**Background**
University and company laboratories run small fuel cells and reactors on bottled hydrogen, which is costly to store safely. They want to make it on the bench from deionised water. We need a PEM electrolyzer stack for a bench generator whose pump, separators, dryer and supply already exist.

**Goals**
- At least 250 mL/min of hydrogen at 25 °C.
- Hydrogen at up to 30 bar, with the water side at up to 4 bar. No seal may let hydrogen into the water side.
- A technician can renew the membranes with ordinary hand tools, and cannot put layers in the wrong way round.
- Works cost of at most 1,200 euros at 500 stacks a year, with at most 10,000 euros of tooling.

**Constraints**
- Supply: isolated, current-limited, 20 A and 6 V.
- Water: at most 1 µS/cm, 20 to 60 °C, 100 mL/min from the existing pump. It may warm by 10 K at most. No aluminium, copper alloy or plain steel may touch it.
- Connections: four G1/8 ports (ISO 228) for 6 mm tube: water, oxygen, hydrogen, and drain or purge. Two terminals for M6 ring lugs; a cable may pull with 50 N along its own line.
- If the hardware at both terminals touches the stack's body at once, the supply must not be shorted.
- The stack stands in a plastic tray 115 mm wide, 115 mm high and 75 mm deep. Cables and tubes may leave the tray.
- Mass at most 1.2 kg, as it is lifted out by hand.

**Maker**
We build laboratory instruments, with our own milling, turning, assembly and pressure test. Regular suppliers do sheet metal, castings, mouldings, extrusions, plating, anodising, vacuum coating, rubber and film cutting, springs, and fuel cell materials.

---

**Two cells, from the supply**

One ampere makes 7.6 mL/min of hydrogen in each cell at 25 °C. At 20 A one cell gives 152 mL/min, which is too little; two give 304. Three would need another membrane and, at 20 A and about 2.0 V each, all 6 V of the supply. I take two cells at about 4 V.

Side by side, the cells would each need their own share of the clamping force. Stacked, they share it, and one plate between them carries the current across. So they are stacked.

Each membrane has 43 × 31 mm of active area, 13.3 cm², which makes 1.5 A/cm² at 20 A.

**Holding 30 bar together**

The seal grooves enclose about 2,790 mm²: 55 × 43 mm plus four lobes round the ports. At 30 bar the gas pushes with 3.0 × 2,790 = 8.4 kN. Contact pressure adds 2.3 MPa × 46 × 31 mm = 3.3 kN, and I estimate 3 kN for the gaskets. That is 14.7 kN.

An M5 bolt at 3 N m pulls about 3 / (0.2 × 0.005) = 3 kN. Six bolts give 18 kN, which leaves little once the layers settle. Ten give 30 kN and leave about 15 kN on the frames. Conical washers under the nuts keep the load up as the layers settle.

The end plates must stay flat. Taken as a plain plate supported along the bolt lines, 66 × 78 mm, with 5.3 MPa of gas and contact pressure all over it, 11.5 mm of aluminium bows about 0.06 mm. At 8 mm it would bow 0.17 mm, over half of the 0.3 mm squeeze that makes the contact. Steel of equal stiffness would be about 8 mm thick, and the pair would weigh about 1 kg, which leaves too little for the rest. Aluminium 6061-T6 it is, milled and anodised.

**Keeping the water off the aluminium**

Aluminium may not touch the water, so each port has a PEEK liner, pressed into the rear plate. An O-ring in its nose seals on the anode plate. The liner's flange rests in a recess, which takes the pressure, and two flats stop it turning when the fitting is tightened.

All four ports are in the rear plate. With ports at both ends, the same liners and fittings would make the stack 33.5 + 2 × 29.5 = 92.5 mm deep, and the tray has 75. The liners end level with the bolts, so a spanner swings clear of the nuts.

**Flow without milled channels**

Oxygen and the anode's potential attack carbon and stainless steel, so the plates are titanium grade 2 with 1 µm of platinum on the contact areas. Channels milled into three thick titanium plates would be slow work. Instead the plates are plain 1 mm sheet, and two 0.4 mm laser-cut meshes in each chamber make the channels. One has upright slots. The other has notches that let the flow into them and cross slots that link them.

On the anode a 0.8 mm sintered titanium layer lies on the meshes. On the cathode it is carbon felt, pressed from 1.1 to 0.8 mm. The felt is the spring that sets the contact pressure.

**Frames that set every squeeze**

Each chamber sits in a 1.6 mm PEEK frame, as thick as two meshes and one porous layer. The frames touch the plates and the membrane's edge film, so they set the felt's squeeze and the gaskets' squeeze, as long as the bolts hold them closed.

Both faces have grooves 3.2 mm wide and 0.6 mm deep for gaskets cut from 0.8 mm EPDM: 25% squeeze. Four manifolds run through the layers. Each frame opens to one diagonal pair, and gaskets ring the other two, so hydrogen and water stay apart. The opening is a passage 0.5 mm deep, with a rib that leaves two channels 2 mm wide. Half the pump's flow, 0.83 cm³/s, through 2 mm² gives 0.42 m/s at the inlet.

A mould would make the frames cheaply, but I expect two precise PEEK moulds to exceed the tooling allowance. At 2,000 frames a year I mill them from ground sheet, whose faces stay as bought.

Pin and sleeves pass through both kinds of frame alike, and a swap in even one cell would send hydrogen into the oxygen line. So PEEK pegs, 4 mm thick, are pressed into the plates for good: on the left for cathode frames, on the right for anode frames. Each frame has a hole for its own peg alone. In the other's place it meets a peg that stands 1.4 mm out of the plate.

With equal corners, felt and sintered layer could change places too, which would put carbon on the anode. The sintered layer therefore has corners of 1 mm radius. The cathode frame's window has 2.65 mm, and catches it by about 0.5 mm at each corner. The anode frame's window follows the sharper corners, which leaves 0.5 mm of frame between window and groove there.

**Terminals and stray contact**

Terminals on opposite sides would span 2 × 57.5 = 115 mm, the full width of the tray. Both tabs therefore leave on the right, one low at the front and one high at the rear. Each is 17 mm wide and carries 20 / 17 = 1.2 A/mm², or 1.9 beside the lug's hole.

Polyester film, 0.35 mm thick, parts each tab plate from its end plate. PTFE sleeves surround the bolts, and G10 washers lie under the steel ones at the rear. Without those washers the bolts would join both end plates, and a touch at each terminal would short the supply. With them, each end plate floats by itself.

**Bought parts**

Membranes in their edge film, sintered layers, felt, bolts, nuts, washers, O-rings and compression fittings are bought to size. Sleeves and the acetal locating pin are cut from stock, and the pegs are turned from PEEK rod.

**Building it up from the front plate**

1. Put the bolts through the front plate and lay it inner face up. Pockets hold the heads, so one socket does all the nuts.
2. Add sleeves and pin. The pin is off centre, so every full-size layer goes on one way only.
3. Add film and cathode plate.
4. Wedge the gaskets into a cathode frame, lay it on, and drop in cross mesh, flow mesh and felt.
5. Add membrane and anode frame with its gaskets, then sintered layer, flow mesh and cross mesh.
6. Add the bipolar plate and repeat steps 4 and 5. Close with anode plate and film.
7. Add the rear plate with its liners and O-rings, then washers and nuts, tightened crosswise.
8. Screw in the fittings.

A notch under each cathode frame shows the order in the closed pack.

**Check against the brief**

- Hydrogen, 250 mL/min: met by calculation, 304 at 20 A.
- Supply, 20 A and 6 V: to be tested. I expect about 4 V at work, which leaves 2 V in hand.
- 30 bar and 4 bar, with no hydrogen past the seals: to be tested. The clamping force covers the load twice. What passes through the membrane itself must be measured too, above all at low current, to set the least safe current.
- Warming, 10 K: met without a cooling circuit. At 4 V the loss is about 21 W, or 3 K in 100 mL/min; at 6 V it is 61 W, or 9 K. From 60 °C that makes 69 °C, which PEEK, EPDM and PFSA stand.
- Wetted materials: met. The fittings are stainless steel 316; the rest is platinised titanium, PEEK, EPDM, carbon and the framed membranes.
- Tray, 115 × 115 × 75 mm: met, 101 × 100 × 63.5 mm with fittings.
- Mass, 1.2 kg: met, 0.91 kg.
- Ports and lugs: met, with four G1/8 threads and two 6.5 mm holes.
- Cable pull, 50 N: met, about 5 MPa beside the hole, and 86 more if the cable runs 3 mm off the tab's mid-plane; titanium grade 2 yields at 275.
- Double contact at the terminals: met in the plastic tray, where each terminal's hardware touches the end plate beside it. A metal shelf that joins the end plates would undo this. So could a bent tab: its nut ends about 1 mm short of the far end plate, and needs an insulating cap.
- Service: met for the tools, missed for the layers. The tools are a socket, a torque wrench and spanners. Each cell's inlays must stay together, as they are gauged as a set. The pin sets which way round the full-size layers lie, and the meshes work either way. The pegs keep each frame out of the other's place, and the corners keep the sintered layer out of the felt's. But either can go in on the plate's side of its meshes, where it chokes the passages: the inlays need a key.
- Works cost and tooling: not costed; quotes and milling times are needed before release. Plain sheet parts, milled frames and standard hardware serve them.

These weak spots stay open:

- The tabs are thin, so cables need support against sideways pull; a clamp isn't in the model yet.
- The pegs stop a hand, not the nuts: 12.6 mm² of PEEK yields at about 1.5 kN, half of one bolt's pull. A frame or plate that rocks on a peg must come off before any nut goes on. Stops that the nuts can't crush must replace the pegs.
- The centre of each lug hole is 6 mm from the end plate's edge. Only a bare screw head fits on that side; lug and nut go on the other.
- Each bolt head bears on a ring about 6.9 mm outside and 5.7 mm inside, so it presses on the aluminium with about 250 MPa, close to its yield, or 340 if the paste lowers the torque factor from 0.2 to 0.15. The heads bed in, so the nuts are tightened again after running in, and each head needs a hard washer let into its pocket.
- With every tolerance against it, gasket squeeze may range from about 14 to 35%. If 14% leaks at 30 bar, the grooves need closer limits.
- The felt's squeeze needs gauging: each cell's cross meshes are picked from 0.3, 0.4 or 0.5 mm sheet. That costs assembly time. Under pressure, the bow of the end plates may take another 0.06 mm off each felt's squeeze in the middle. The voltage at the 0.19 mm left must be measured, and the end plates thickened if it is too high.

design.py (build123d, millimetres) builds the pieces and their assembly, and ends with product, the parts list, where each made piece names the folder of its shop programs. Its other words: joins: how the copies of a body hold; order: each copy with the way it comes from, and how far; yearly: how many are made in a year; spec: the ratings, loads, sizes and flows of such a product; tools: tool points with their payload; tolerances: datums, sizes and fits that matter, by piece.

FILE: design.py
"""Two-cell laboratory PEM electrolyzer stack: 300 mL/min of hydrogen at 20 A."""
from math import radians, tan

from build123d import *


# End plates
WIDTH, HEIGHT, END_T = 87, 100, 11.5
CORNER_CUT, CORNER_R, BEVEL = 9, 4, 1
SIDE_BOLT_X, SIDE_BOLT_PITCH = 33, 28.2
END_BOLT_X, END_BOLT_Y = 14, 39.2
POCKET_L, POCKET_W, POCKET_R, POCKET_DEPTH = 12, 9.4, 3.5, 3
KEY_W, KEY_H = 8.2, 1.5  # the pocket narrows at its floor to keep the bolt head from turning
GROOVE_D, GROOVE_DEPTH, GROOVE_PITCH, GROOVE_ROWS = 3, 1.2, 7.5, 8
GROOVE_LONG, GROOVE_SHORT = 39.5, 8.5  # between the centres of the round ends
BOLT_HOLE = 5.5  # ISO 273 medium for M5
SLEEVE_HOLE, SLEEVE_DEPTH = 7.4, 4
MOUTH_CHAMFER = 1  # leads sleeves and pin in, and sets the aluminium back from the holes of the live plates
PIN_AT, PIN_D, PIN_HOLE, PIN_L = (-SIDE_BOLT_X, 14), 3, 3.4, 18  # off centre: each layer goes on one way only

# Live plates and their insulators
PACK_W, PACK_H, PACK_R, SHEET_T = 81, 94, 8, 1
TAB_W, TAB_Y, TAB_END, TAB_R, TAB_ROOT_R = 17, 27, 57.5, 2, 1.5
# M6 ring lug, DIN 46234: lug, DIN 6796 washer and nut go on the pack's side, the bare ISO 4762 head outside
LUG_X, LUG_HOLE = 49.5, 6.5
INSULATOR_T, INSULATOR_INSET = 0.35, 0.3  # the film covers the end plate's face, 2.7 past the live plate's sides
EAR_END, EAR_W, EAR_R = 44.1, TAB_W + 2, 0.5  # it follows the tab past the end plate; cut back to clear the screw's head
INSULATOR_HOLE = 14  # the noses of the port liners pass through the rear film

# Cells
FRAME_T = 1.6  # ground sheet, used as it comes
ACTIVE_W, ACTIVE_H, ACTIVE_R = 46, 34, 2.5  # 13.3 cm2 inside the membrane's edge film, 1.5 A/cm2 at 20 A
POROUS_R = 1  # the sintered layer's corners, too sharp for a cathode frame's window: it can't take the felt's place
PLAY, LAND_W = 0.15, 1.3  # from the inlays to the frame's window, and to the gasket's groove
MANIFOLD_D, BOSS_D = 5, 7
# Gaskets of 70 Shore A sheet, +-0.03, lie in grooves with a wall on each side: squeezed 25%, they fill 82% of them
GASKET_W, RUBBER_T, SEAT_W, SQUEEZED_T = 1.8, 0.8, 3.2, 0.6
PIP_W, PIP_GRIP = 1.2, 0.1  # pips wedge a gasket in its groove, so that the frame can be turned over
PASSAGE_DEPTH, RIB_W = 0.5, 1
# Pegs pressed into the plates: each frame has a hole for its own peg alone, and stands off in the other's place
PEG_D, PEG_TIGHT, PEG_HOLE, PEG_OUT, PEG_L = 4, 0.04, 5.4, 1.4, 2.3
MEMBRANE_T, POROUS_T, MESH_T = 0.2, 0.8, 0.4  # the porous layer bears on the meshes alone, flush with its frame
# The felt is pressed by 0.3, to about 2.3 MPa on every contact. The inlays of each cell are gauged,
# and its cross meshes are the shims: picked from 0.3, 0.4 or 0.5 sheet to hold that within 0.05
FELT_T = 1.1  # free
SLOT_W, SLOT_PITCH, SLOT_COLUMNS, SLOT_ROWS, NOTCH_L = 1.5, 3, 15, 7, 3.5
HEADER_H = 1.5  # spreads the flow along the meshes' edge

# Bolts: ISO 4017 M5 A4-80 and ISO 4032 nut, at 3 N m with PTFE anti-seize paste on thread and nut face (3 kN each)
HEX_AF, HEAD_H, CROWN_D, CROWN_ANGLE = 8, 3.5, 7.5, 30
BOLT_D, BOLT_L, TIP_CHAMFER, HEAD_FILLET_D, NUT_H = 5, 40, 0.5, 5.7, 4.7
SPRING_D, SPRING_T, SPRING_H = 11, 1.2, 1.4  # DIN 6796, pressed from 1.55 and still conical
# Sleeves and insulating washers part the bolts from the rear plate, so the end plates are not one conductor
WASHER_D, WASHER_BORE, WASHER_T = 12, 5.3, 1
SLEEVE_D, SLEEVE_WALL, SLEEVE_L = 7, 0.8, 25

# Ports: ISO 1179 G1/8, with DIN 2353 6 LL compression fittings for 6 mm tube that seal at their shoulder
PORT_X, PORT_Y = 15, ACTIVE_H / 2 + LAND_W + SEAT_W + BOSS_D / 2
PORT_D, PORT_PITCH, PORT_L, THREAD_L, CORE_D, CORE_L = 9.73, 0.907, 8, 10, 8.8, 13
FITTING_AF, FITTING_HEX_H, FITTING_NUT_AF, FITTING_NUT_H, FITTING_H = 14, 5, 12, 11.5, 20
TUBE_D, TUBE_DEPTH, WATERWAY = 6, 12, 4.5
SEAL_D, SEAL_BORE, SEAL_T, SEAL_SEAT_D, SEAL_SEAT_DEPTH, UNDERCUT_L = 11.9, 8.4, 1, 12, 0.75, 1.5  # DIN 3869
LINER_HOLE, LINER_TIGHT, LINER_D, LINER_LEAD = 15.5, 0.06, 15, 1
FLANGE_D, FLANGE_AF, NOSE_D, NOSE_H = 19.5, 16, 13, 0.5
RECESS_L, RECESS_W, RECESS_DEPTH = 20, 16.2, 5  # holds the flange against pressure, and its flats against turning
RING_BORE, RING_CORD, RING_SEAT_D, RING_SEAT_DEPTH = 6, 2, 9.9, 1.45  # snug in its seat, squeezed 25%
LINER_GAP = 0.05  # to the anode plate, so that no liner holds the pack open

SIDE_BOLTS = [(x, row * SIDE_BOLT_PITCH) for x in (-SIDE_BOLT_X, SIDE_BOLT_X) for row in (-1, 0, 1)]
END_BOLTS = [(x, y) for y in (END_BOLT_Y, -END_BOLT_Y) for x in (END_BOLT_X, -END_BOLT_X)]
BOLTS = SIDE_BOLTS + END_BOLTS
GROOVE_YS = [(row - (GROOVE_ROWS - 1) / 2) * GROOVE_PITCH for row in range(GROOVE_ROWS)]
GROOVE_STARTS = {
    GROOVE_LONG: [(-GROOVE_LONG / 2, y) for y in GROOVE_YS if abs(y) > GROOVE_PITCH],
    GROOVE_SHORT: [(x, y) for y in GROOVE_YS if abs(y) < GROOVE_PITCH
                   for x in (-GROOVE_LONG / 2, GROOVE_LONG / 2 - GROOVE_SHORT)],
}

# A frame opens to one diagonal pair of manifolds: an anode frame to water and oxygen,
# a cathode frame to hydrogen and the port by which it is drained and purged.
WATER, OXYGEN, HYDROGEN, DRAIN = (-PORT_X, -PORT_Y), (PORT_X, PORT_Y), (-PORT_X, PORT_Y), (PORT_X, -PORT_Y)
PORTS = [WATER, OXYGEN, HYDROGEN, DRAIN]
PIN_BEHIND = (-PIN_AT[0], PIN_AT[1])  # in a piece that faces the rear
# In the plates, for anode and for cathode frames; at another height than the pin, so that no peg's hole takes the pin
PEG_AT, PEG_BEHIND = (SIDE_BOLT_X, -10), (-SIDE_BOLT_X, -10)
MARK_AT = (0, -PACK_H / 2)  # a notch under each cathode frame tells the order of the closed pack

MESH_H = ACTIVE_H - 2 * HEADER_H
BULGE = (SEAT_W - GASKET_W) / 2

# Front faces of the layers, from the front of the stack
CELL_PITCH = SHEET_T + 2 * FRAME_T + MEMBRANE_T
CATHODE_AT = END_T + INSULATOR_T
BIPOLAR_AT = CATHODE_AT + CELL_PITCH
ANODE_AT = BIPOLAR_AT + CELL_PITCH
REAR_AT = ANODE_AT + SHEET_T + INSULATOR_T
DEPTH = REAR_AT + END_T

# The liners end level with the bolts, so that a spanner swings free round each fitting
LINER_AT, FITTING_AT = ANODE_AT + SHEET_T + LINER_GAP, POCKET_DEPTH + BOLT_L
SHOULDER_H, TIGHT_H, LINER_L = REAR_AT + RECESS_DEPTH - LINER_AT, DEPTH - LINER_AT, FITTING_AT - LINER_AT


def end_outline():
    with BuildSketch() as outline:
        Rectangle(WIDTH, HEIGHT)
        chamfer(outline.vertices(), CORNER_CUT)
        fillet(outline.vertices(), CORNER_R)
    return outline.sketch


def pack_outline():
    with BuildSketch() as outline:
        RectangleRounded(PACK_W, PACK_H, PACK_R)
    return outline.sketch


def layer(blank, port_hole=MANIFOLD_D, pin_holes=(PIN_AT,)):
    """A layer of the pack, with its holes for sleeves, pin and manifolds."""
    with BuildSketch() as outline:
        add(blank)
        for places, hole in ((BOLTS, SLEEVE_HOLE), (pin_holes, PIN_HOLE), (PORTS, port_hole)):
            if hole:
                with Locations(*places):
                    Circle(hole / 2, mode=Mode.SUBTRACT)
    return outline.sketch


def active_outline(grow=0, corner=ACTIVE_R):
    with BuildSketch() as outline:
        RectangleRounded(ACTIVE_W + 2 * grow, ACTIVE_H + 2 * grow, corner + grow)
    return outline.sketch


def passages(width):
    """Strips from the window to the frame's two open manifolds."""
    with BuildSketch() as strips:
        with Locations([(x, y / 2) for x, y in (WATER, OXYGEN)]):
            Rectangle(width, PORT_Y)
    return strips.sketch


def seat_outline(plate_side):
    """A gasket's groove, round the window's land and each manifold's boss; on the plate side it goes round the passages too."""
    with BuildSketch() as lands:
        add(active_outline(LAND_W))
        if plate_side:
            add(passages(BOSS_D))
            fillet([v for v in lands.vertices(Select.LAST) if abs(v.Y) < PORT_Y - SEAT_W], SEAT_W / 2)
        with Locations(PORTS):
            Circle(BOSS_D / 2)
    with BuildSketch() as outline:
        add(active_outline(LAND_W + SEAT_W))
        with GridLocations(2 * PORT_X, 0, 2, 1):
            SlotCenterToCenter(2 * PORT_Y, BOSS_D + 2 * SEAT_W, rotation=90)
        fillet([v for v in outline.vertices() if ACTIVE_H / 2 < abs(v.Y) < PORT_Y - SEAT_W], BULGE)
        add(lands.sketch, mode=Mode.SUBTRACT)
    return outline.sketch


def end_plate(bolt_hole, pin_at):
    """What both end plates share; the inner face lies on z = 0."""
    with BuildPart() as plate:
        extrude(end_outline(), END_T)
        chamfer(plate.edges().group_by(Axis.Z)[-1], BEVEL)
        for places, hole, depth in ((BOLTS, SLEEVE_HOLE, SLEEVE_DEPTH), (BOLTS, bolt_hole, END_T), ([pin_at], PIN_HOLE, SLEEVE_DEPTH)):
            with Locations([Location(at, (180, 0, 0)) for at in places]):
                Hole(hole / 2, depth)
        chamfer(plate.faces().sort_by(Axis.Z)[0].inner_wires().edges(), MOUTH_CHAMFER)
    return plate.part


def groove(length):
    with BuildPart() as cut:
        with BuildSketch():
            with Locations((length / 2, 0)):
                SlotCenterToCenter(length, GROOVE_D)
            split(bisect_by=Plane.XZ)
        revolve(axis=Axis.X)
    return cut.part


def make_front_plate():
    pockets = [Location(at, 90) for at in SIDE_BOLTS] + [Location(at) for at in END_BOLTS]
    with BuildPart() as plate:
        add(end_plate(BOLT_HOLE, PIN_AT))
        for width, depth in ((POCKET_W, POCKET_DEPTH - KEY_H), (KEY_W, POCKET_DEPTH)):
            with BuildSketch(Plane.XY.offset(END_T)):
                with Locations(pockets):
                    RectangleRounded(POCKET_L, width, POCKET_R)
            extrude(amount=-depth, mode=Mode.SUBTRACT)
        chamfer(plate.faces().sort_by(Axis.Z)[-1].inner_wires().edges(), BEVEL)
        with Locations([(x, y, END_T - POCKET_DEPTH) for x, y in BOLTS]):
            CounterSinkHole(BOLT_HOLE / 2, HEAD_FILLET_D / 2, counter_sink_angle=90)
        for length, starts in GROOVE_STARTS.items():
            cut = groove(length)
            with Locations([(x, y, END_T + GROOVE_D / 2 - GROOVE_DEPTH) for x, y in starts]):
                add(cut, mode=Mode.SUBTRACT)
    return plate.part


def make_rear_plate():
    with BuildPart() as plate:
        add(end_plate(SLEEVE_HOLE, PIN_BEHIND))
        with BuildSketch():
            with Locations(PORTS):
                RectangleRounded(RECESS_L, RECESS_W, POCKET_R)
        extrude(amount=RECESS_DEPTH, mode=Mode.SUBTRACT)
        with Locations(PORTS):
            Hole(LINER_HOLE / 2)
    return plate.part


def terminal_plate(tab_y, port_hole, peg_at):
    with BuildSketch() as blank:
        add(pack_outline())
        with Locations((TAB_END / 2, tab_y)):
            Rectangle(TAB_END, TAB_W)
        fillet(blank.vertices().sort_by_distance((PACK_W / 2, tab_y, 0))[:2], TAB_ROOT_R)
        fillet(blank.vertices().group_by(Axis.X)[-1], TAB_R)
    with BuildPart() as plate:
        extrude(layer(blank.sketch, port_hole), SHEET_T)
        with Locations((LUG_X, tab_y)):
            Hole(LUG_HOLE / 2)
        with Locations(peg_at):
            Hole(PEG_D / 2)
    return plate.part


def make_anode_plate():
    return terminal_plate(TAB_Y, MANIFOLD_D, PEG_AT)


def make_cathode_plate():
    return terminal_plate(-TAB_Y, None, PEG_BEHIND)


def make_bipolar_plate():
    with BuildPart() as plate:
        extrude(layer(pack_outline()), SHEET_T)
        with Locations(PEG_AT, PEG_BEHIND):
            Hole(PEG_D / 2)
    return plate.part


def insulator(tab_y, port_hole):
    with BuildSketch() as blank:
        offset(end_outline(), -INSULATOR_INSET)
        with Locations((EAR_END / 2, tab_y)):
            RectangleRounded(EAR_END, EAR_W, EAR_R)
    with BuildPart() as sheet:
        extrude(layer(blank.sketch, port_hole), INSULATOR_T)
    return sheet.part


def make_front_insulator():
    return insulator(-TAB_Y, None)


def make_rear_insulator():
    return insulator(TAB_Y, INSULATOR_HOLE)


def cell_frame(pin_holes, corner=ACTIVE_R):
    """The plate side lies on z = 0, the membrane side on top."""
    with BuildPart() as frame:
        extrude(layer(pack_outline(), pin_holes=pin_holes), FRAME_T)
        extrude(active_outline(PLAY, corner), FRAME_T, mode=Mode.SUBTRACT)
        with Locations(PEG_AT):
            Hole(PEG_HOLE / 2)
        for plate_side, z in ((True, 0), (False, FRAME_T - SQUEEZED_T)):
            with BuildSketch(Plane.XY.offset(z)):
                add(seat_outline(plate_side))
            extrude(amount=SQUEEZED_T, mode=Mode.SUBTRACT)
        # Passages, each with a rib that bears on the plate and backs the membrane's seal
        with BuildSketch():
            add(passages(MANIFOLD_D))
            add(passages(RIB_W), mode=Mode.SUBTRACT)
        extrude(amount=PASSAGE_DEPTH, mode=Mode.SUBTRACT)
    return frame.part


def make_anode_frame():
    return cell_frame([PIN_AT], POROUS_R)


def make_cathode_frame():
    return cell_frame([PIN_BEHIND, MARK_AT])


def gasket(plate_side):
    side, end = (size + 2 * LAND_W + SEAT_W for size in (ACTIVE_W, ACTIVE_H))
    with BuildPart() as seal:
        with BuildSketch():
            offset(seat_outline(plate_side), -BULGE)
            with GridLocations(side, ACTIVE_H / 2, 2, 2):
                SlotOverall(SEAT_W + 2 * PIP_GRIP, PIP_W)
            for grid in (GridLocations(0, end, 1, 2), GridLocations(2 * PORT_X, 2 * PORT_Y + BOSS_D + SEAT_W, 2, 2)):
                with grid:
                    SlotOverall(SEAT_W + 2 * PIP_GRIP, PIP_W, rotation=90)
        extrude(amount=RUBBER_T)
    return seal.part


def make_plate_gasket():
    return gasket(plate_side=True)


def make_membrane_gasket():
    return gasket(plate_side=False)


def mesh_outline():
    with BuildSketch() as outline:
        add(active_outline())
        Rectangle(ACTIVE_W, MESH_H, mode=Mode.INTERSECT)
    return outline.sketch


def make_flow_mesh():
    """The ply with upright slots. Both plies are symmetric, and pass the flow whichever way up and in either order."""
    with BuildPart() as mesh:
        with BuildSketch():
            add(mesh_outline())
            with GridLocations(SLOT_PITCH, 0, SLOT_COLUMNS, 1):
                SlotOverall(MESH_H - 2 * SLOT_W, SLOT_W, rotation=90, mode=Mode.SUBTRACT)
        extrude(amount=MESH_T)
    return mesh.part


def make_cross_mesh():
    """The ply on the plate: its notches lead from the headers into the upright slots, and its own slots link these."""
    with BuildPart() as mesh:
        with BuildSketch():
            add(mesh_outline())
            with GridLocations(SLOT_PITCH, MESH_H, SLOT_COLUMNS, 2):
                SlotOverall(2 * NOTCH_L, SLOT_W, rotation=90, mode=Mode.SUBTRACT)
            with GridLocations(0, SLOT_PITCH, 1, SLOT_ROWS):
                SlotCenterToCenter((SLOT_COLUMNS - 1) * SLOT_PITCH, SLOT_W, mode=Mode.SUBTRACT)
        extrude(amount=MESH_T)
    return mesh.part


def make_porous_layer():
    with BuildPart() as sinter:
        extrude(active_outline(corner=POROUS_R), POROUS_T)
    return sinter.part


def make_carbon_felt():
    with BuildPart() as felt:
        extrude(active_outline(), FELT_T)
    return felt.part


def make_membrane():
    with BuildPart() as membrane:
        extrude(layer(pack_outline()), MEMBRANE_T)
    return membrane.part


def make_bolt_sleeve():
    with BuildPart() as sleeve:
        with BuildSketch():
            Circle(SLEEVE_D / 2)
        extrude(amount=SLEEVE_L)
        Hole(SLEEVE_D / 2 - SLEEVE_WALL)
    return sleeve.part


def make_locating_pin():
    with BuildPart() as pin:
        with BuildSketch():
            Circle(PIN_D / 2)
        extrude(amount=PIN_L)
    return pin.part


def make_plate_peg():
    with BuildPart() as peg:
        with BuildSketch():
            Circle((PEG_D + PEG_TIGHT) / 2)
        extrude(amount=PEG_L)
    return peg.part


def make_port_liner():
    """The nose, which faces the anode plate, lies on z = 0; the fitting screws into the other end at 3 N m."""
    tight_r = (LINER_HOLE + LINER_TIGHT) / 2
    with BuildPart() as liner:
        with BuildSketch(Plane.XZ):
            Polygon((0, 0), (NOSE_D / 2, 0), (NOSE_D / 2, NOSE_H), (FLANGE_D / 2, NOSE_H), (FLANGE_D / 2, SHOULDER_H),
                    (tight_r, SHOULDER_H), (tight_r, TIGHT_H), (LINER_D / 2, TIGHT_H + LINER_LEAD),
                    (LINER_D / 2, LINER_L), (0, LINER_L), align=None)
        revolve(axis=Axis.Z)
        with BuildSketch():
            Rectangle(RECESS_L, FLANGE_AF)
        extrude(amount=LINER_L, mode=Mode.INTERSECT)
        with Locations(Rot(X=180)):
            CounterBoreHole(WATERWAY / 2, RING_SEAT_D / 2, RING_SEAT_DEPTH)
        with Locations((0, 0, LINER_L)):
            Hole(CORE_D / 2, CORE_L)
            Hole(PORT_D / 2, THREAD_L)
    return liner.part


def make_o_ring():
    with BuildPart() as ring:
        Torus((RING_BORE + RING_CORD) / 2, RING_CORD / 2)
    return ring.part


def make_tube_fitting():
    # Body, cutting ring and nut as one
    with BuildPart() as fitting:
        with BuildSketch(Plane.XY.offset(-PORT_L)):
            Circle(PORT_D / 2)
        extrude(amount=PORT_L + FITTING_H)
        chamfer(fitting.edges().sort_by(Axis.Z)[0], TIP_CHAMFER)
        with BuildSketch():
            RegularPolygon(FITTING_AF / 2, 6, major_radius=False)
        extrude(amount=FITTING_HEX_H)
        with BuildSketch(Plane.XY.offset(FITTING_H)):
            RegularPolygon(FITTING_NUT_AF / 2, 6, major_radius=False)
        extrude(amount=-FITTING_NUT_H)
        with BuildSketch(Plane.XY.offset(-UNDERCUT_L)):
            Circle(SEAL_SEAT_D / 2)
            Circle(SEAL_BORE / 2, mode=Mode.SUBTRACT)
        extrude(amount=UNDERCUT_L + SEAL_SEAT_DEPTH, mode=Mode.SUBTRACT)
        with Locations((0, 0, FITTING_H)):
            CounterBoreHole(WATERWAY / 2, TUBE_D / 2, TUBE_DEPTH)
    return fitting.part


def make_fitting_seal():
    with BuildPart() as seal:
        with BuildSketch():
            Circle(SEAL_D / 2)
        extrude(amount=SEAL_T)
        Hole(SEAL_BORE / 2)
    return seal.part


def hexagon(height):
    """A crowned bolt head or nut blank."""
    with BuildPart() as blank:
        with BuildSketch():
            RegularPolygon(HEX_AF / 2, 6, major_radius=False)
        extrude(amount=height)
        with Locations((0, 0, height / 2)):
            Cone(CROWN_D / 2 + height / tan(radians(CROWN_ANGLE)), CROWN_D / 2, height, mode=Mode.INTERSECT)
    return blank.part


def make_bolt():
    with BuildPart() as bolt:
        add(hexagon(HEAD_H))
        with BuildSketch():
            Circle(BOLT_D / 2)
        extrude(amount=-BOLT_L)
        chamfer(bolt.edges().sort_by(Axis.Z)[0], TIP_CHAMFER)
    return bolt.part


def make_nut():
    with BuildPart() as nut:
        add(hexagon(NUT_H))
        Hole(BOLT_D / 2)
    return nut.part


def make_washer():
    with BuildPart() as washer:
        with BuildSketch():
            Circle(WASHER_D / 2)
        extrude(amount=WASHER_T)
        Hole(WASHER_BORE / 2)
    return washer.part


def make_spring_washer():
    with BuildPart() as washer:
        with BuildSketch(Plane.XZ):
            Polygon((WASHER_BORE / 2, SPRING_H - SPRING_T), (SPRING_D / 2, 0), (SPRING_D / 2, SPRING_T), (WASHER_BORE / 2, SPRING_H), align=None)
        revolve(axis=Axis.Z)
    return washer.part


def forward(depth, at=(0, 0)):
    """A place in the stack with the piece's z toward the front."""
    return Location((at[0], depth, HEIGHT / 2 + at[1]), (90, 0, 0))


def backward(depth, at=(0, 0)):
    return forward(depth, at) * Rot(0, 180, 0)


if __name__ == "__main__":
    # Soft pieces have their free size, and reach equally far into the two faces that press them
    gasket_sink, felt_sink, seal_sink = (RUBBER_T - SQUEEZED_T) / 2, (2 * MESH_T + FELT_T - FRAME_T) / 2, (SEAL_T - SEAL_SEAT_DEPTH) / 2
    # Half cells from the front, each standing on its plate: cathode, anode, cathode, anode
    halves = [backward(CATHODE_AT + SHEET_T), forward(BIPOLAR_AT), backward(BIPOLAR_AT + SHEET_T), forward(ANODE_AT)]
    cathodes, anodes = halves[::2], halves[1::2]
    anode_frame, cathode_frame, flow_mesh, cross_mesh = make_anode_frame(), make_cathode_frame(), make_flow_mesh(), make_cross_mesh()
    plate_gasket, membrane_gasket = make_plate_gasket(), make_membrane_gasket()
    porous, felt, membrane = make_porous_layer(), make_carbon_felt(), make_membrane()
    sleeve, bolt, nut, peg = make_bolt_sleeve(), make_bolt(), make_nut(), make_plate_peg()
    insulating_washer, washer, spring = make_washer(), make_washer(), make_spring_washer()
    liner, ring, fitting, fitting_seal = make_port_liner(), make_o_ring(), make_tube_fitting(), make_fitting_seal()
    assembly = Compound(children=[
        forward(END_T) * make_front_plate(),  # Front end plate-1
        backward(REAR_AT) * make_rear_plate(),  # Rear end plate-1
        forward(ANODE_AT + SHEET_T) * make_anode_plate(),  # Anode plate-1
        forward(BIPOLAR_AT + SHEET_T) * make_bipolar_plate(),  # Bipolar plate-1
        forward(CATHODE_AT + SHEET_T) * make_cathode_plate(),  # Cathode plate-1
        forward(REAR_AT) * make_rear_insulator(),  # Rear insulator-1
        forward(CATHODE_AT) * make_front_insulator(),  # Front insulator-1
        *[half * anode_frame for half in anodes],  # Anode cell frame
        *[half * cathode_frame for half in cathodes],  # Cathode cell frame
        *[half * Pos(*PEG_AT, PEG_OUT - PEG_L) * peg for half in halves],  # Plate peg
        *[half * Pos(Z=-gasket_sink) * plate_gasket for half in halves],  # Plate gasket
        *[half * Pos(Z=FRAME_T - SQUEEZED_T - gasket_sink) * membrane_gasket for half in halves],  # Membrane gasket
        *[half * cross_mesh for half in halves],  # Cross mesh
        *[half * Pos(Z=MESH_T) * flow_mesh for half in halves],  # Flow mesh
        *[half * Pos(Z=2 * MESH_T) * porous for half in anodes],  # Porous layer
        *[half * Pos(Z=2 * MESH_T - felt_sink) * felt for half in cathodes],  # Carbon felt
        *[half * Pos(Z=FRAME_T) * membrane for half in anodes],  # Membrane
        backward(END_T - SLEEVE_DEPTH, PIN_AT) * make_locating_pin(),  # Locating pin-1
        *[backward(END_T - SLEEVE_DEPTH, at) * sleeve for at in BOLTS],  # Bolt sleeve
        *[forward(POCKET_DEPTH, at) * Rot(Z=90 if at in SIDE_BOLTS else 0) * bolt for at in BOLTS],  # Bolt
        *[backward(DEPTH, at) * insulating_washer for at in BOLTS],  # Insulating washer
        *[backward(DEPTH + WASHER_T, at) * washer for at in BOLTS],  # Washer
        *[backward(DEPTH + 2 * WASHER_T, at) * spring for at in BOLTS],  # Spring washer
        *[backward(DEPTH + 2 * WASHER_T + SPRING_H, at) * Rot(Z=90) * nut for at in BOLTS],  # Nut
        *[backward(LINER_AT, at) * liner for at in PORTS],  # Port liner
        *[backward(LINER_AT + (RING_SEAT_DEPTH - LINER_GAP) / 2, at) * ring for at in PORTS],  # O-ring
        *[backward(FITTING_AT, at) * fitting for at in PORTS],  # Tube fitting
        *[backward(FITTING_AT - seal_sink, at) * fitting_seal for at in PORTS],  # Fitting seal
    ])


def put(piece, numbers=(1,), side=1):
    """A step of assembly: these copies come from the rear (1) or from the front (-1)."""
    return {"put": [f"{piece}-{n}" for n in numbers], "from": [0, side, 0], "travel": BOLT_L + END_T}


def frame_steps(pole, cell, half, membrane_side):
    """Both gaskets are wedged into the frame on the bench, and go onto the stack with it."""
    steps = [{"put": [f"{pole} cell frame-{cell}"]}, put("Plate gasket", [half], -membrane_side), put("Membrane gasket", [half], membrane_side)]
    return [{"group": f"frame-{half}", "steps": steps}, put("@frame", [half])]


def plate_steps(plate, pegs):
    """Pegs are pressed into their plate on the bench: odd ones stand out to the rear, even ones to the front."""
    group = plate.lower()
    steps = [{"put": [f"{plate} plate-1"]}, *[put("Plate peg", [n], 1 if n % 2 else -1) for n in pegs]]
    return [{"group": f"{group}-1", "steps": steps}, put(f"@{group}")]


def cell_steps(cell):
    """Each frame comes before its inlays, which drop into its open window."""
    cathode, anode = 2 * cell - 1, 2 * cell
    return [*frame_steps("Cathode", cell, cathode, 1), put("Cross mesh", [cathode]), put("Flow mesh", [cathode]), put("Carbon felt", [cell]),
            put("Membrane", [cell]),
            *frame_steps("Anode", cell, anode, -1), put("Porous layer", [cell]), put("Flow mesh", [anode]), put("Cross mesh", [anode])]


EACH_BOLT, EACH_PORT = range(1, len(BOLTS) + 1), range(1, len(PORTS) + 1)
MOUTH_AT = FITTING_AT + FITTING_H - 1
FITTING = "compression fitting DIN 2353 6 LL, G1/8 with EPDM shoulder seal ISO 1179-2, 6 mm tube, straight, stainless 316, 100 bar"
FRAME_LIMITS = {
    "general": "ISO 2768-mK", "datums": [[0, END_BOLT_Y, 0]],
    "features": [{"at": [0, END_BOLT_Y, FRAME_T], "place": 0.02},
                 *[{"at": [(ACTIVE_W + SEAT_W) / 2 + LAND_W, 0, floor], "place": 0.04} for floor in (SQUEEZED_T, FRAME_T - SQUEEZED_T)]],
}

product = {
    "name": "Laboratory PEM electrolyzer stack",
    "yearly": 500,
    "pieces": {
        "Front end plate": {"folder": "front_plate", "material": "aluminium 6061-T6", "finish": "aluminium"},
        "Rear end plate": {"folder": "rear_plate", "material": "aluminium 6061-T6", "finish": "aluminium"},
        # The titanium plates and meshes carry 1 um of sputtered platinum
        "Anode plate": {"folder": "anode_plate", "material": "titanium grade 2", "finish": "titanium"},
        "Bipolar plate": {"folder": "bipolar_plate", "material": "titanium grade 2", "finish": "titanium"},
        "Cathode plate": {"folder": "cathode_plate", "material": "titanium grade 2", "finish": "titanium"},
        "Flow mesh": {"folder": "flow_mesh", "material": "titanium grade 2", "finish": "titanium"},
        "Cross mesh": {"folder": "cross_mesh", "material": "titanium grade 2", "finish": "titanium"},
        "Anode cell frame": {"folder": "anode_frame", "material": "PEEK", "finish": "black plastic"},
        "Cathode cell frame": {"folder": "cathode_frame", "material": "PEEK", "finish": "black plastic"},
        "Plate peg": {"folder": "plate_peg", "material": "PEEK", "finish": "black plastic"},
        "Front insulator": {"folder": "front_insulator", "material": "polyester film", "finish": "#d8d8d8 plastic"},
        "Rear insulator": {"folder": "rear_insulator", "material": "polyester film", "finish": "black plastic"},
        "Plate gasket": {"folder": "plate_gasket", "material": "rubber EPDM", "finish": "black rubber"},
        "Membrane gasket": {"folder": "membrane_gasket", "material": "rubber EPDM", "finish": "black rubber"},
        "Bolt sleeve": {"folder": "bolt_sleeve", "material": "PTFE", "finish": "white plastic"},
        "Locating pin": {"folder": "locating_pin", "material": "acetal (POM)", "finish": "white plastic"},
        "Port liner": {"folder": "port_liner", "material": "PEEK", "finish": "black plastic"},
        # The edge film laps 1.5 over the porous layers and bridges the gap round them. The pin's hole
        # turns the iridium face to the anode. Membrane and film are drawn as one plain sheet
        "Membrane": {"bought": "catalyst-coated PFSA membrane 0.175 mm, iridium oxide and platinum, active 43 x 31, framed in PEN film to 81 x 94 x 0.2",
                     "material": "PFSA", "finish": "black plastic", "grams": 2.2},
        # Water and gas pass through the pores of the next two; they are drawn solid
        "Porous layer": {"bought": "sintered titanium powder plate 46 x 34 x 0.8 +-0.03, corners R1, 35% porous, platinised",
                         "material": "titanium grade 2", "finish": "titanium", "grams": 3.7},
        "Carbon felt": {"bought": "gas diffusion layer of resin-bonded carbon fibre felt (carbon paper) 46 x 34 x 1.1 +-0.04, corners R2.5, 2 MPa at 25%",
                        "material": "carbon felt", "finish": "black felt", "grams": 0.8},
        "Tube fitting": {"bought": FITTING, "material": "stainless steel 316", "finish": "stainless steel", "grams": 19,
                         "threads": [{"male": True, "d": PORT_D, "pitch": PORT_PITCH, "from": [0, 0, -UNDERCUT_L], "to": [0, 0, -PORT_L]}]},
        "Fitting seal": {"bought": FITTING, "material": "rubber EPDM", "finish": "black rubber", "grams": 0.1},
        "O-ring": {"bought": "ORING 6x2", "material": "rubber EPDM"},
        "Bolt": {"bought": "ISO4017 M5x40", "material": "stainless steel 316", "finish": "stainless steel"},
        "Insulating washer": {"bought": "insulating washer M5, G10 glass epoxy, 5.3 x 12 x 1",
                              "material": "G10 laminate", "finish": "black plastic", "grams": 0.2},
        "Washer": {"bought": "plain washer M5, NF E 25-514 M, 5.3 x 12 x 1",
                   "material": "stainless steel 304", "finish": "stainless steel", "grams": 0.7},
        "Spring washer": {"bought": "conical spring washer M5, DIN 6796, 5.3 x 11 x 1.2",
                          "material": "stainless spring steel 301", "finish": "stainless steel", "grams": 0.7},
        "Nut": {"bought": "ISO4032 M5", "material": "stainless steel 304", "finish": "stainless steel"},
    },
    "joins": [*[[f"Port liner-{n}", "Rear end plate-1", "press"] for n in EACH_PORT],
              *[[f"Plate peg-{n}", f"{plate} plate-1", "press"]
                for n, plate in ((1, "Cathode"), (2, "Bipolar"), (3, "Bipolar"), (4, "Anode"))]],
    # Built up lying on the front plate with the bolts standing, and stood on edge last; the ways are given as it stands
    "order": [
        {"put": ["Front end plate-1"]}, put("Bolt", EACH_BOLT, -1), put("Bolt sleeve", EACH_BOLT), put("Locating pin"),
        put("Front insulator"), *plate_steps("Cathode", [1]), *cell_steps(1), *plate_steps("Bipolar", [2, 3]), *cell_steps(2),
        *plate_steps("Anode", [4]), put("Rear insulator"),
        {"group": "rear-1", "steps": [{"put": ["Rear end plate-1"]}, put("Port liner", EACH_PORT, -1), put("O-ring", EACH_PORT, -1)]},
        put("@rear"), *[put(piece, EACH_BOLT) for piece in ("Insulating washer", "Washer", "Spring washer", "Nut")],
        *[{"put": [f"Tube fitting-{n}", f"Fitting seal-{n}"], "from": [0, 1, 0], "travel": BOLT_L} for n in EACH_PORT],
    ],
    "tolerances": {
        "Anode cell frame": FRAME_LIMITS, "Cathode cell frame": FRAME_LIMITS,
        **{f"{plate} plate": {"general": "ISO 2768-mK", "datums": [[0, 0, 0]],
                              "features": [{"at": [x + PEG_D / 2, y, SHEET_T / 2], "size": "H7"} for x, y in places]}
           for plate, places in (("Anode", [PEG_AT]), ("Bipolar", [PEG_AT, PEG_BEHIND]), ("Cathode", [PEG_BEHIND]))},
        "Plate peg": {"general": "ISO 2768-mK", "datums": [[0, 0, 0]],
                      "features": [{"at": [(PEG_D + PEG_TIGHT) / 2, 0, PEG_L / 2], "size": "js8"}]},
        "Rear end plate": {"general": "ISO 2768-mK", "datums": [[0, 0, 0]],
                           "features": [*[{"at": [x + (LINER_HOLE + FLANGE_D) / 4, y, RECESS_DEPTH], "place": 0.02} for x, y in PORTS],
                                        *[{"at": [x, y, (RECESS_DEPTH + END_T) / 2], "size": "H7"} for x, y in PORTS]]},
        "Port liner": {"general": "ISO 2768-mK", "datums": [[(LINER_HOLE + FLANGE_D) / 4, 0, SHOULDER_H]],
                       "features": [{"at": [(RING_SEAT_D + NOSE_D) / 4, 0, 0], "place": 0.03},
                                    {"at": [(RING_BORE + RING_CORD) / 2, 0, RING_SEAT_DEPTH], "place": 0.03, "ra": 0.8},
                                    {"at": [(LINER_HOLE + LINER_TIGHT) / 2, 0, (SHOULDER_H + TIGHT_H) / 2], "size": "js8"}]},
    },
    "spec": {
        "size": [WIDTH / 2 + TAB_END, FITTING_AT + FITTING_H + HEAD_H - POCKET_DEPTH, HEIGHT], "grams": 910,
        # Limits of the rating; at work it takes about 4 V and 80 W, and loses 21 W. The bench supply limits a fault
        "volts": 7, "amps": 20, "hz": 0, "watts": 140, "watts_lost": 81, "ka": 0.03, "bil_kv": 0.33,
        "cooling": "water", "celsius": [5, 70], "ip": "IP00",
        # It sits in no socket: it is lifted off the bench once lugs and tubes are undone
        "swap": {"pull": [0, 0, 1], "grip": "Front end plate-1", "live": False, "tools": True},
        "mates": [["Anode plate-1", "lug M6"], ["Cathode plate-1", "lug M6"], *[[f"Port liner-{n}", "G1/8"] for n in EACH_PORT]],
        "loads": [{"on": f"{pole} plate-1", "newtons": 60, "way": [1, 0, 0], "at": forward(depth + SHEET_T / 2, (LUG_X, y)).position}
                  for pole, depth, y in (("Anode", ANODE_AT, TAB_Y), ("Cathode", CATHODE_AT, -TAB_Y))],  # pull of a 4 mm2 cable
        "flows": [  # at their withstand pressures
            {"of": "water", "bar": 5, "in": forward(MOUTH_AT, WATER).position, "out": forward(MOUTH_AT, OXYGEN).position},
            # Hydrogen forms all over both cathodes; purge gas takes the same way, from the drain port
            {"of": "hydrogen", "bar": 35, "in": forward(MOUTH_AT, DRAIN).position, "out": forward(MOUTH_AT, HYDROGEN).position},
        ],
    },
}
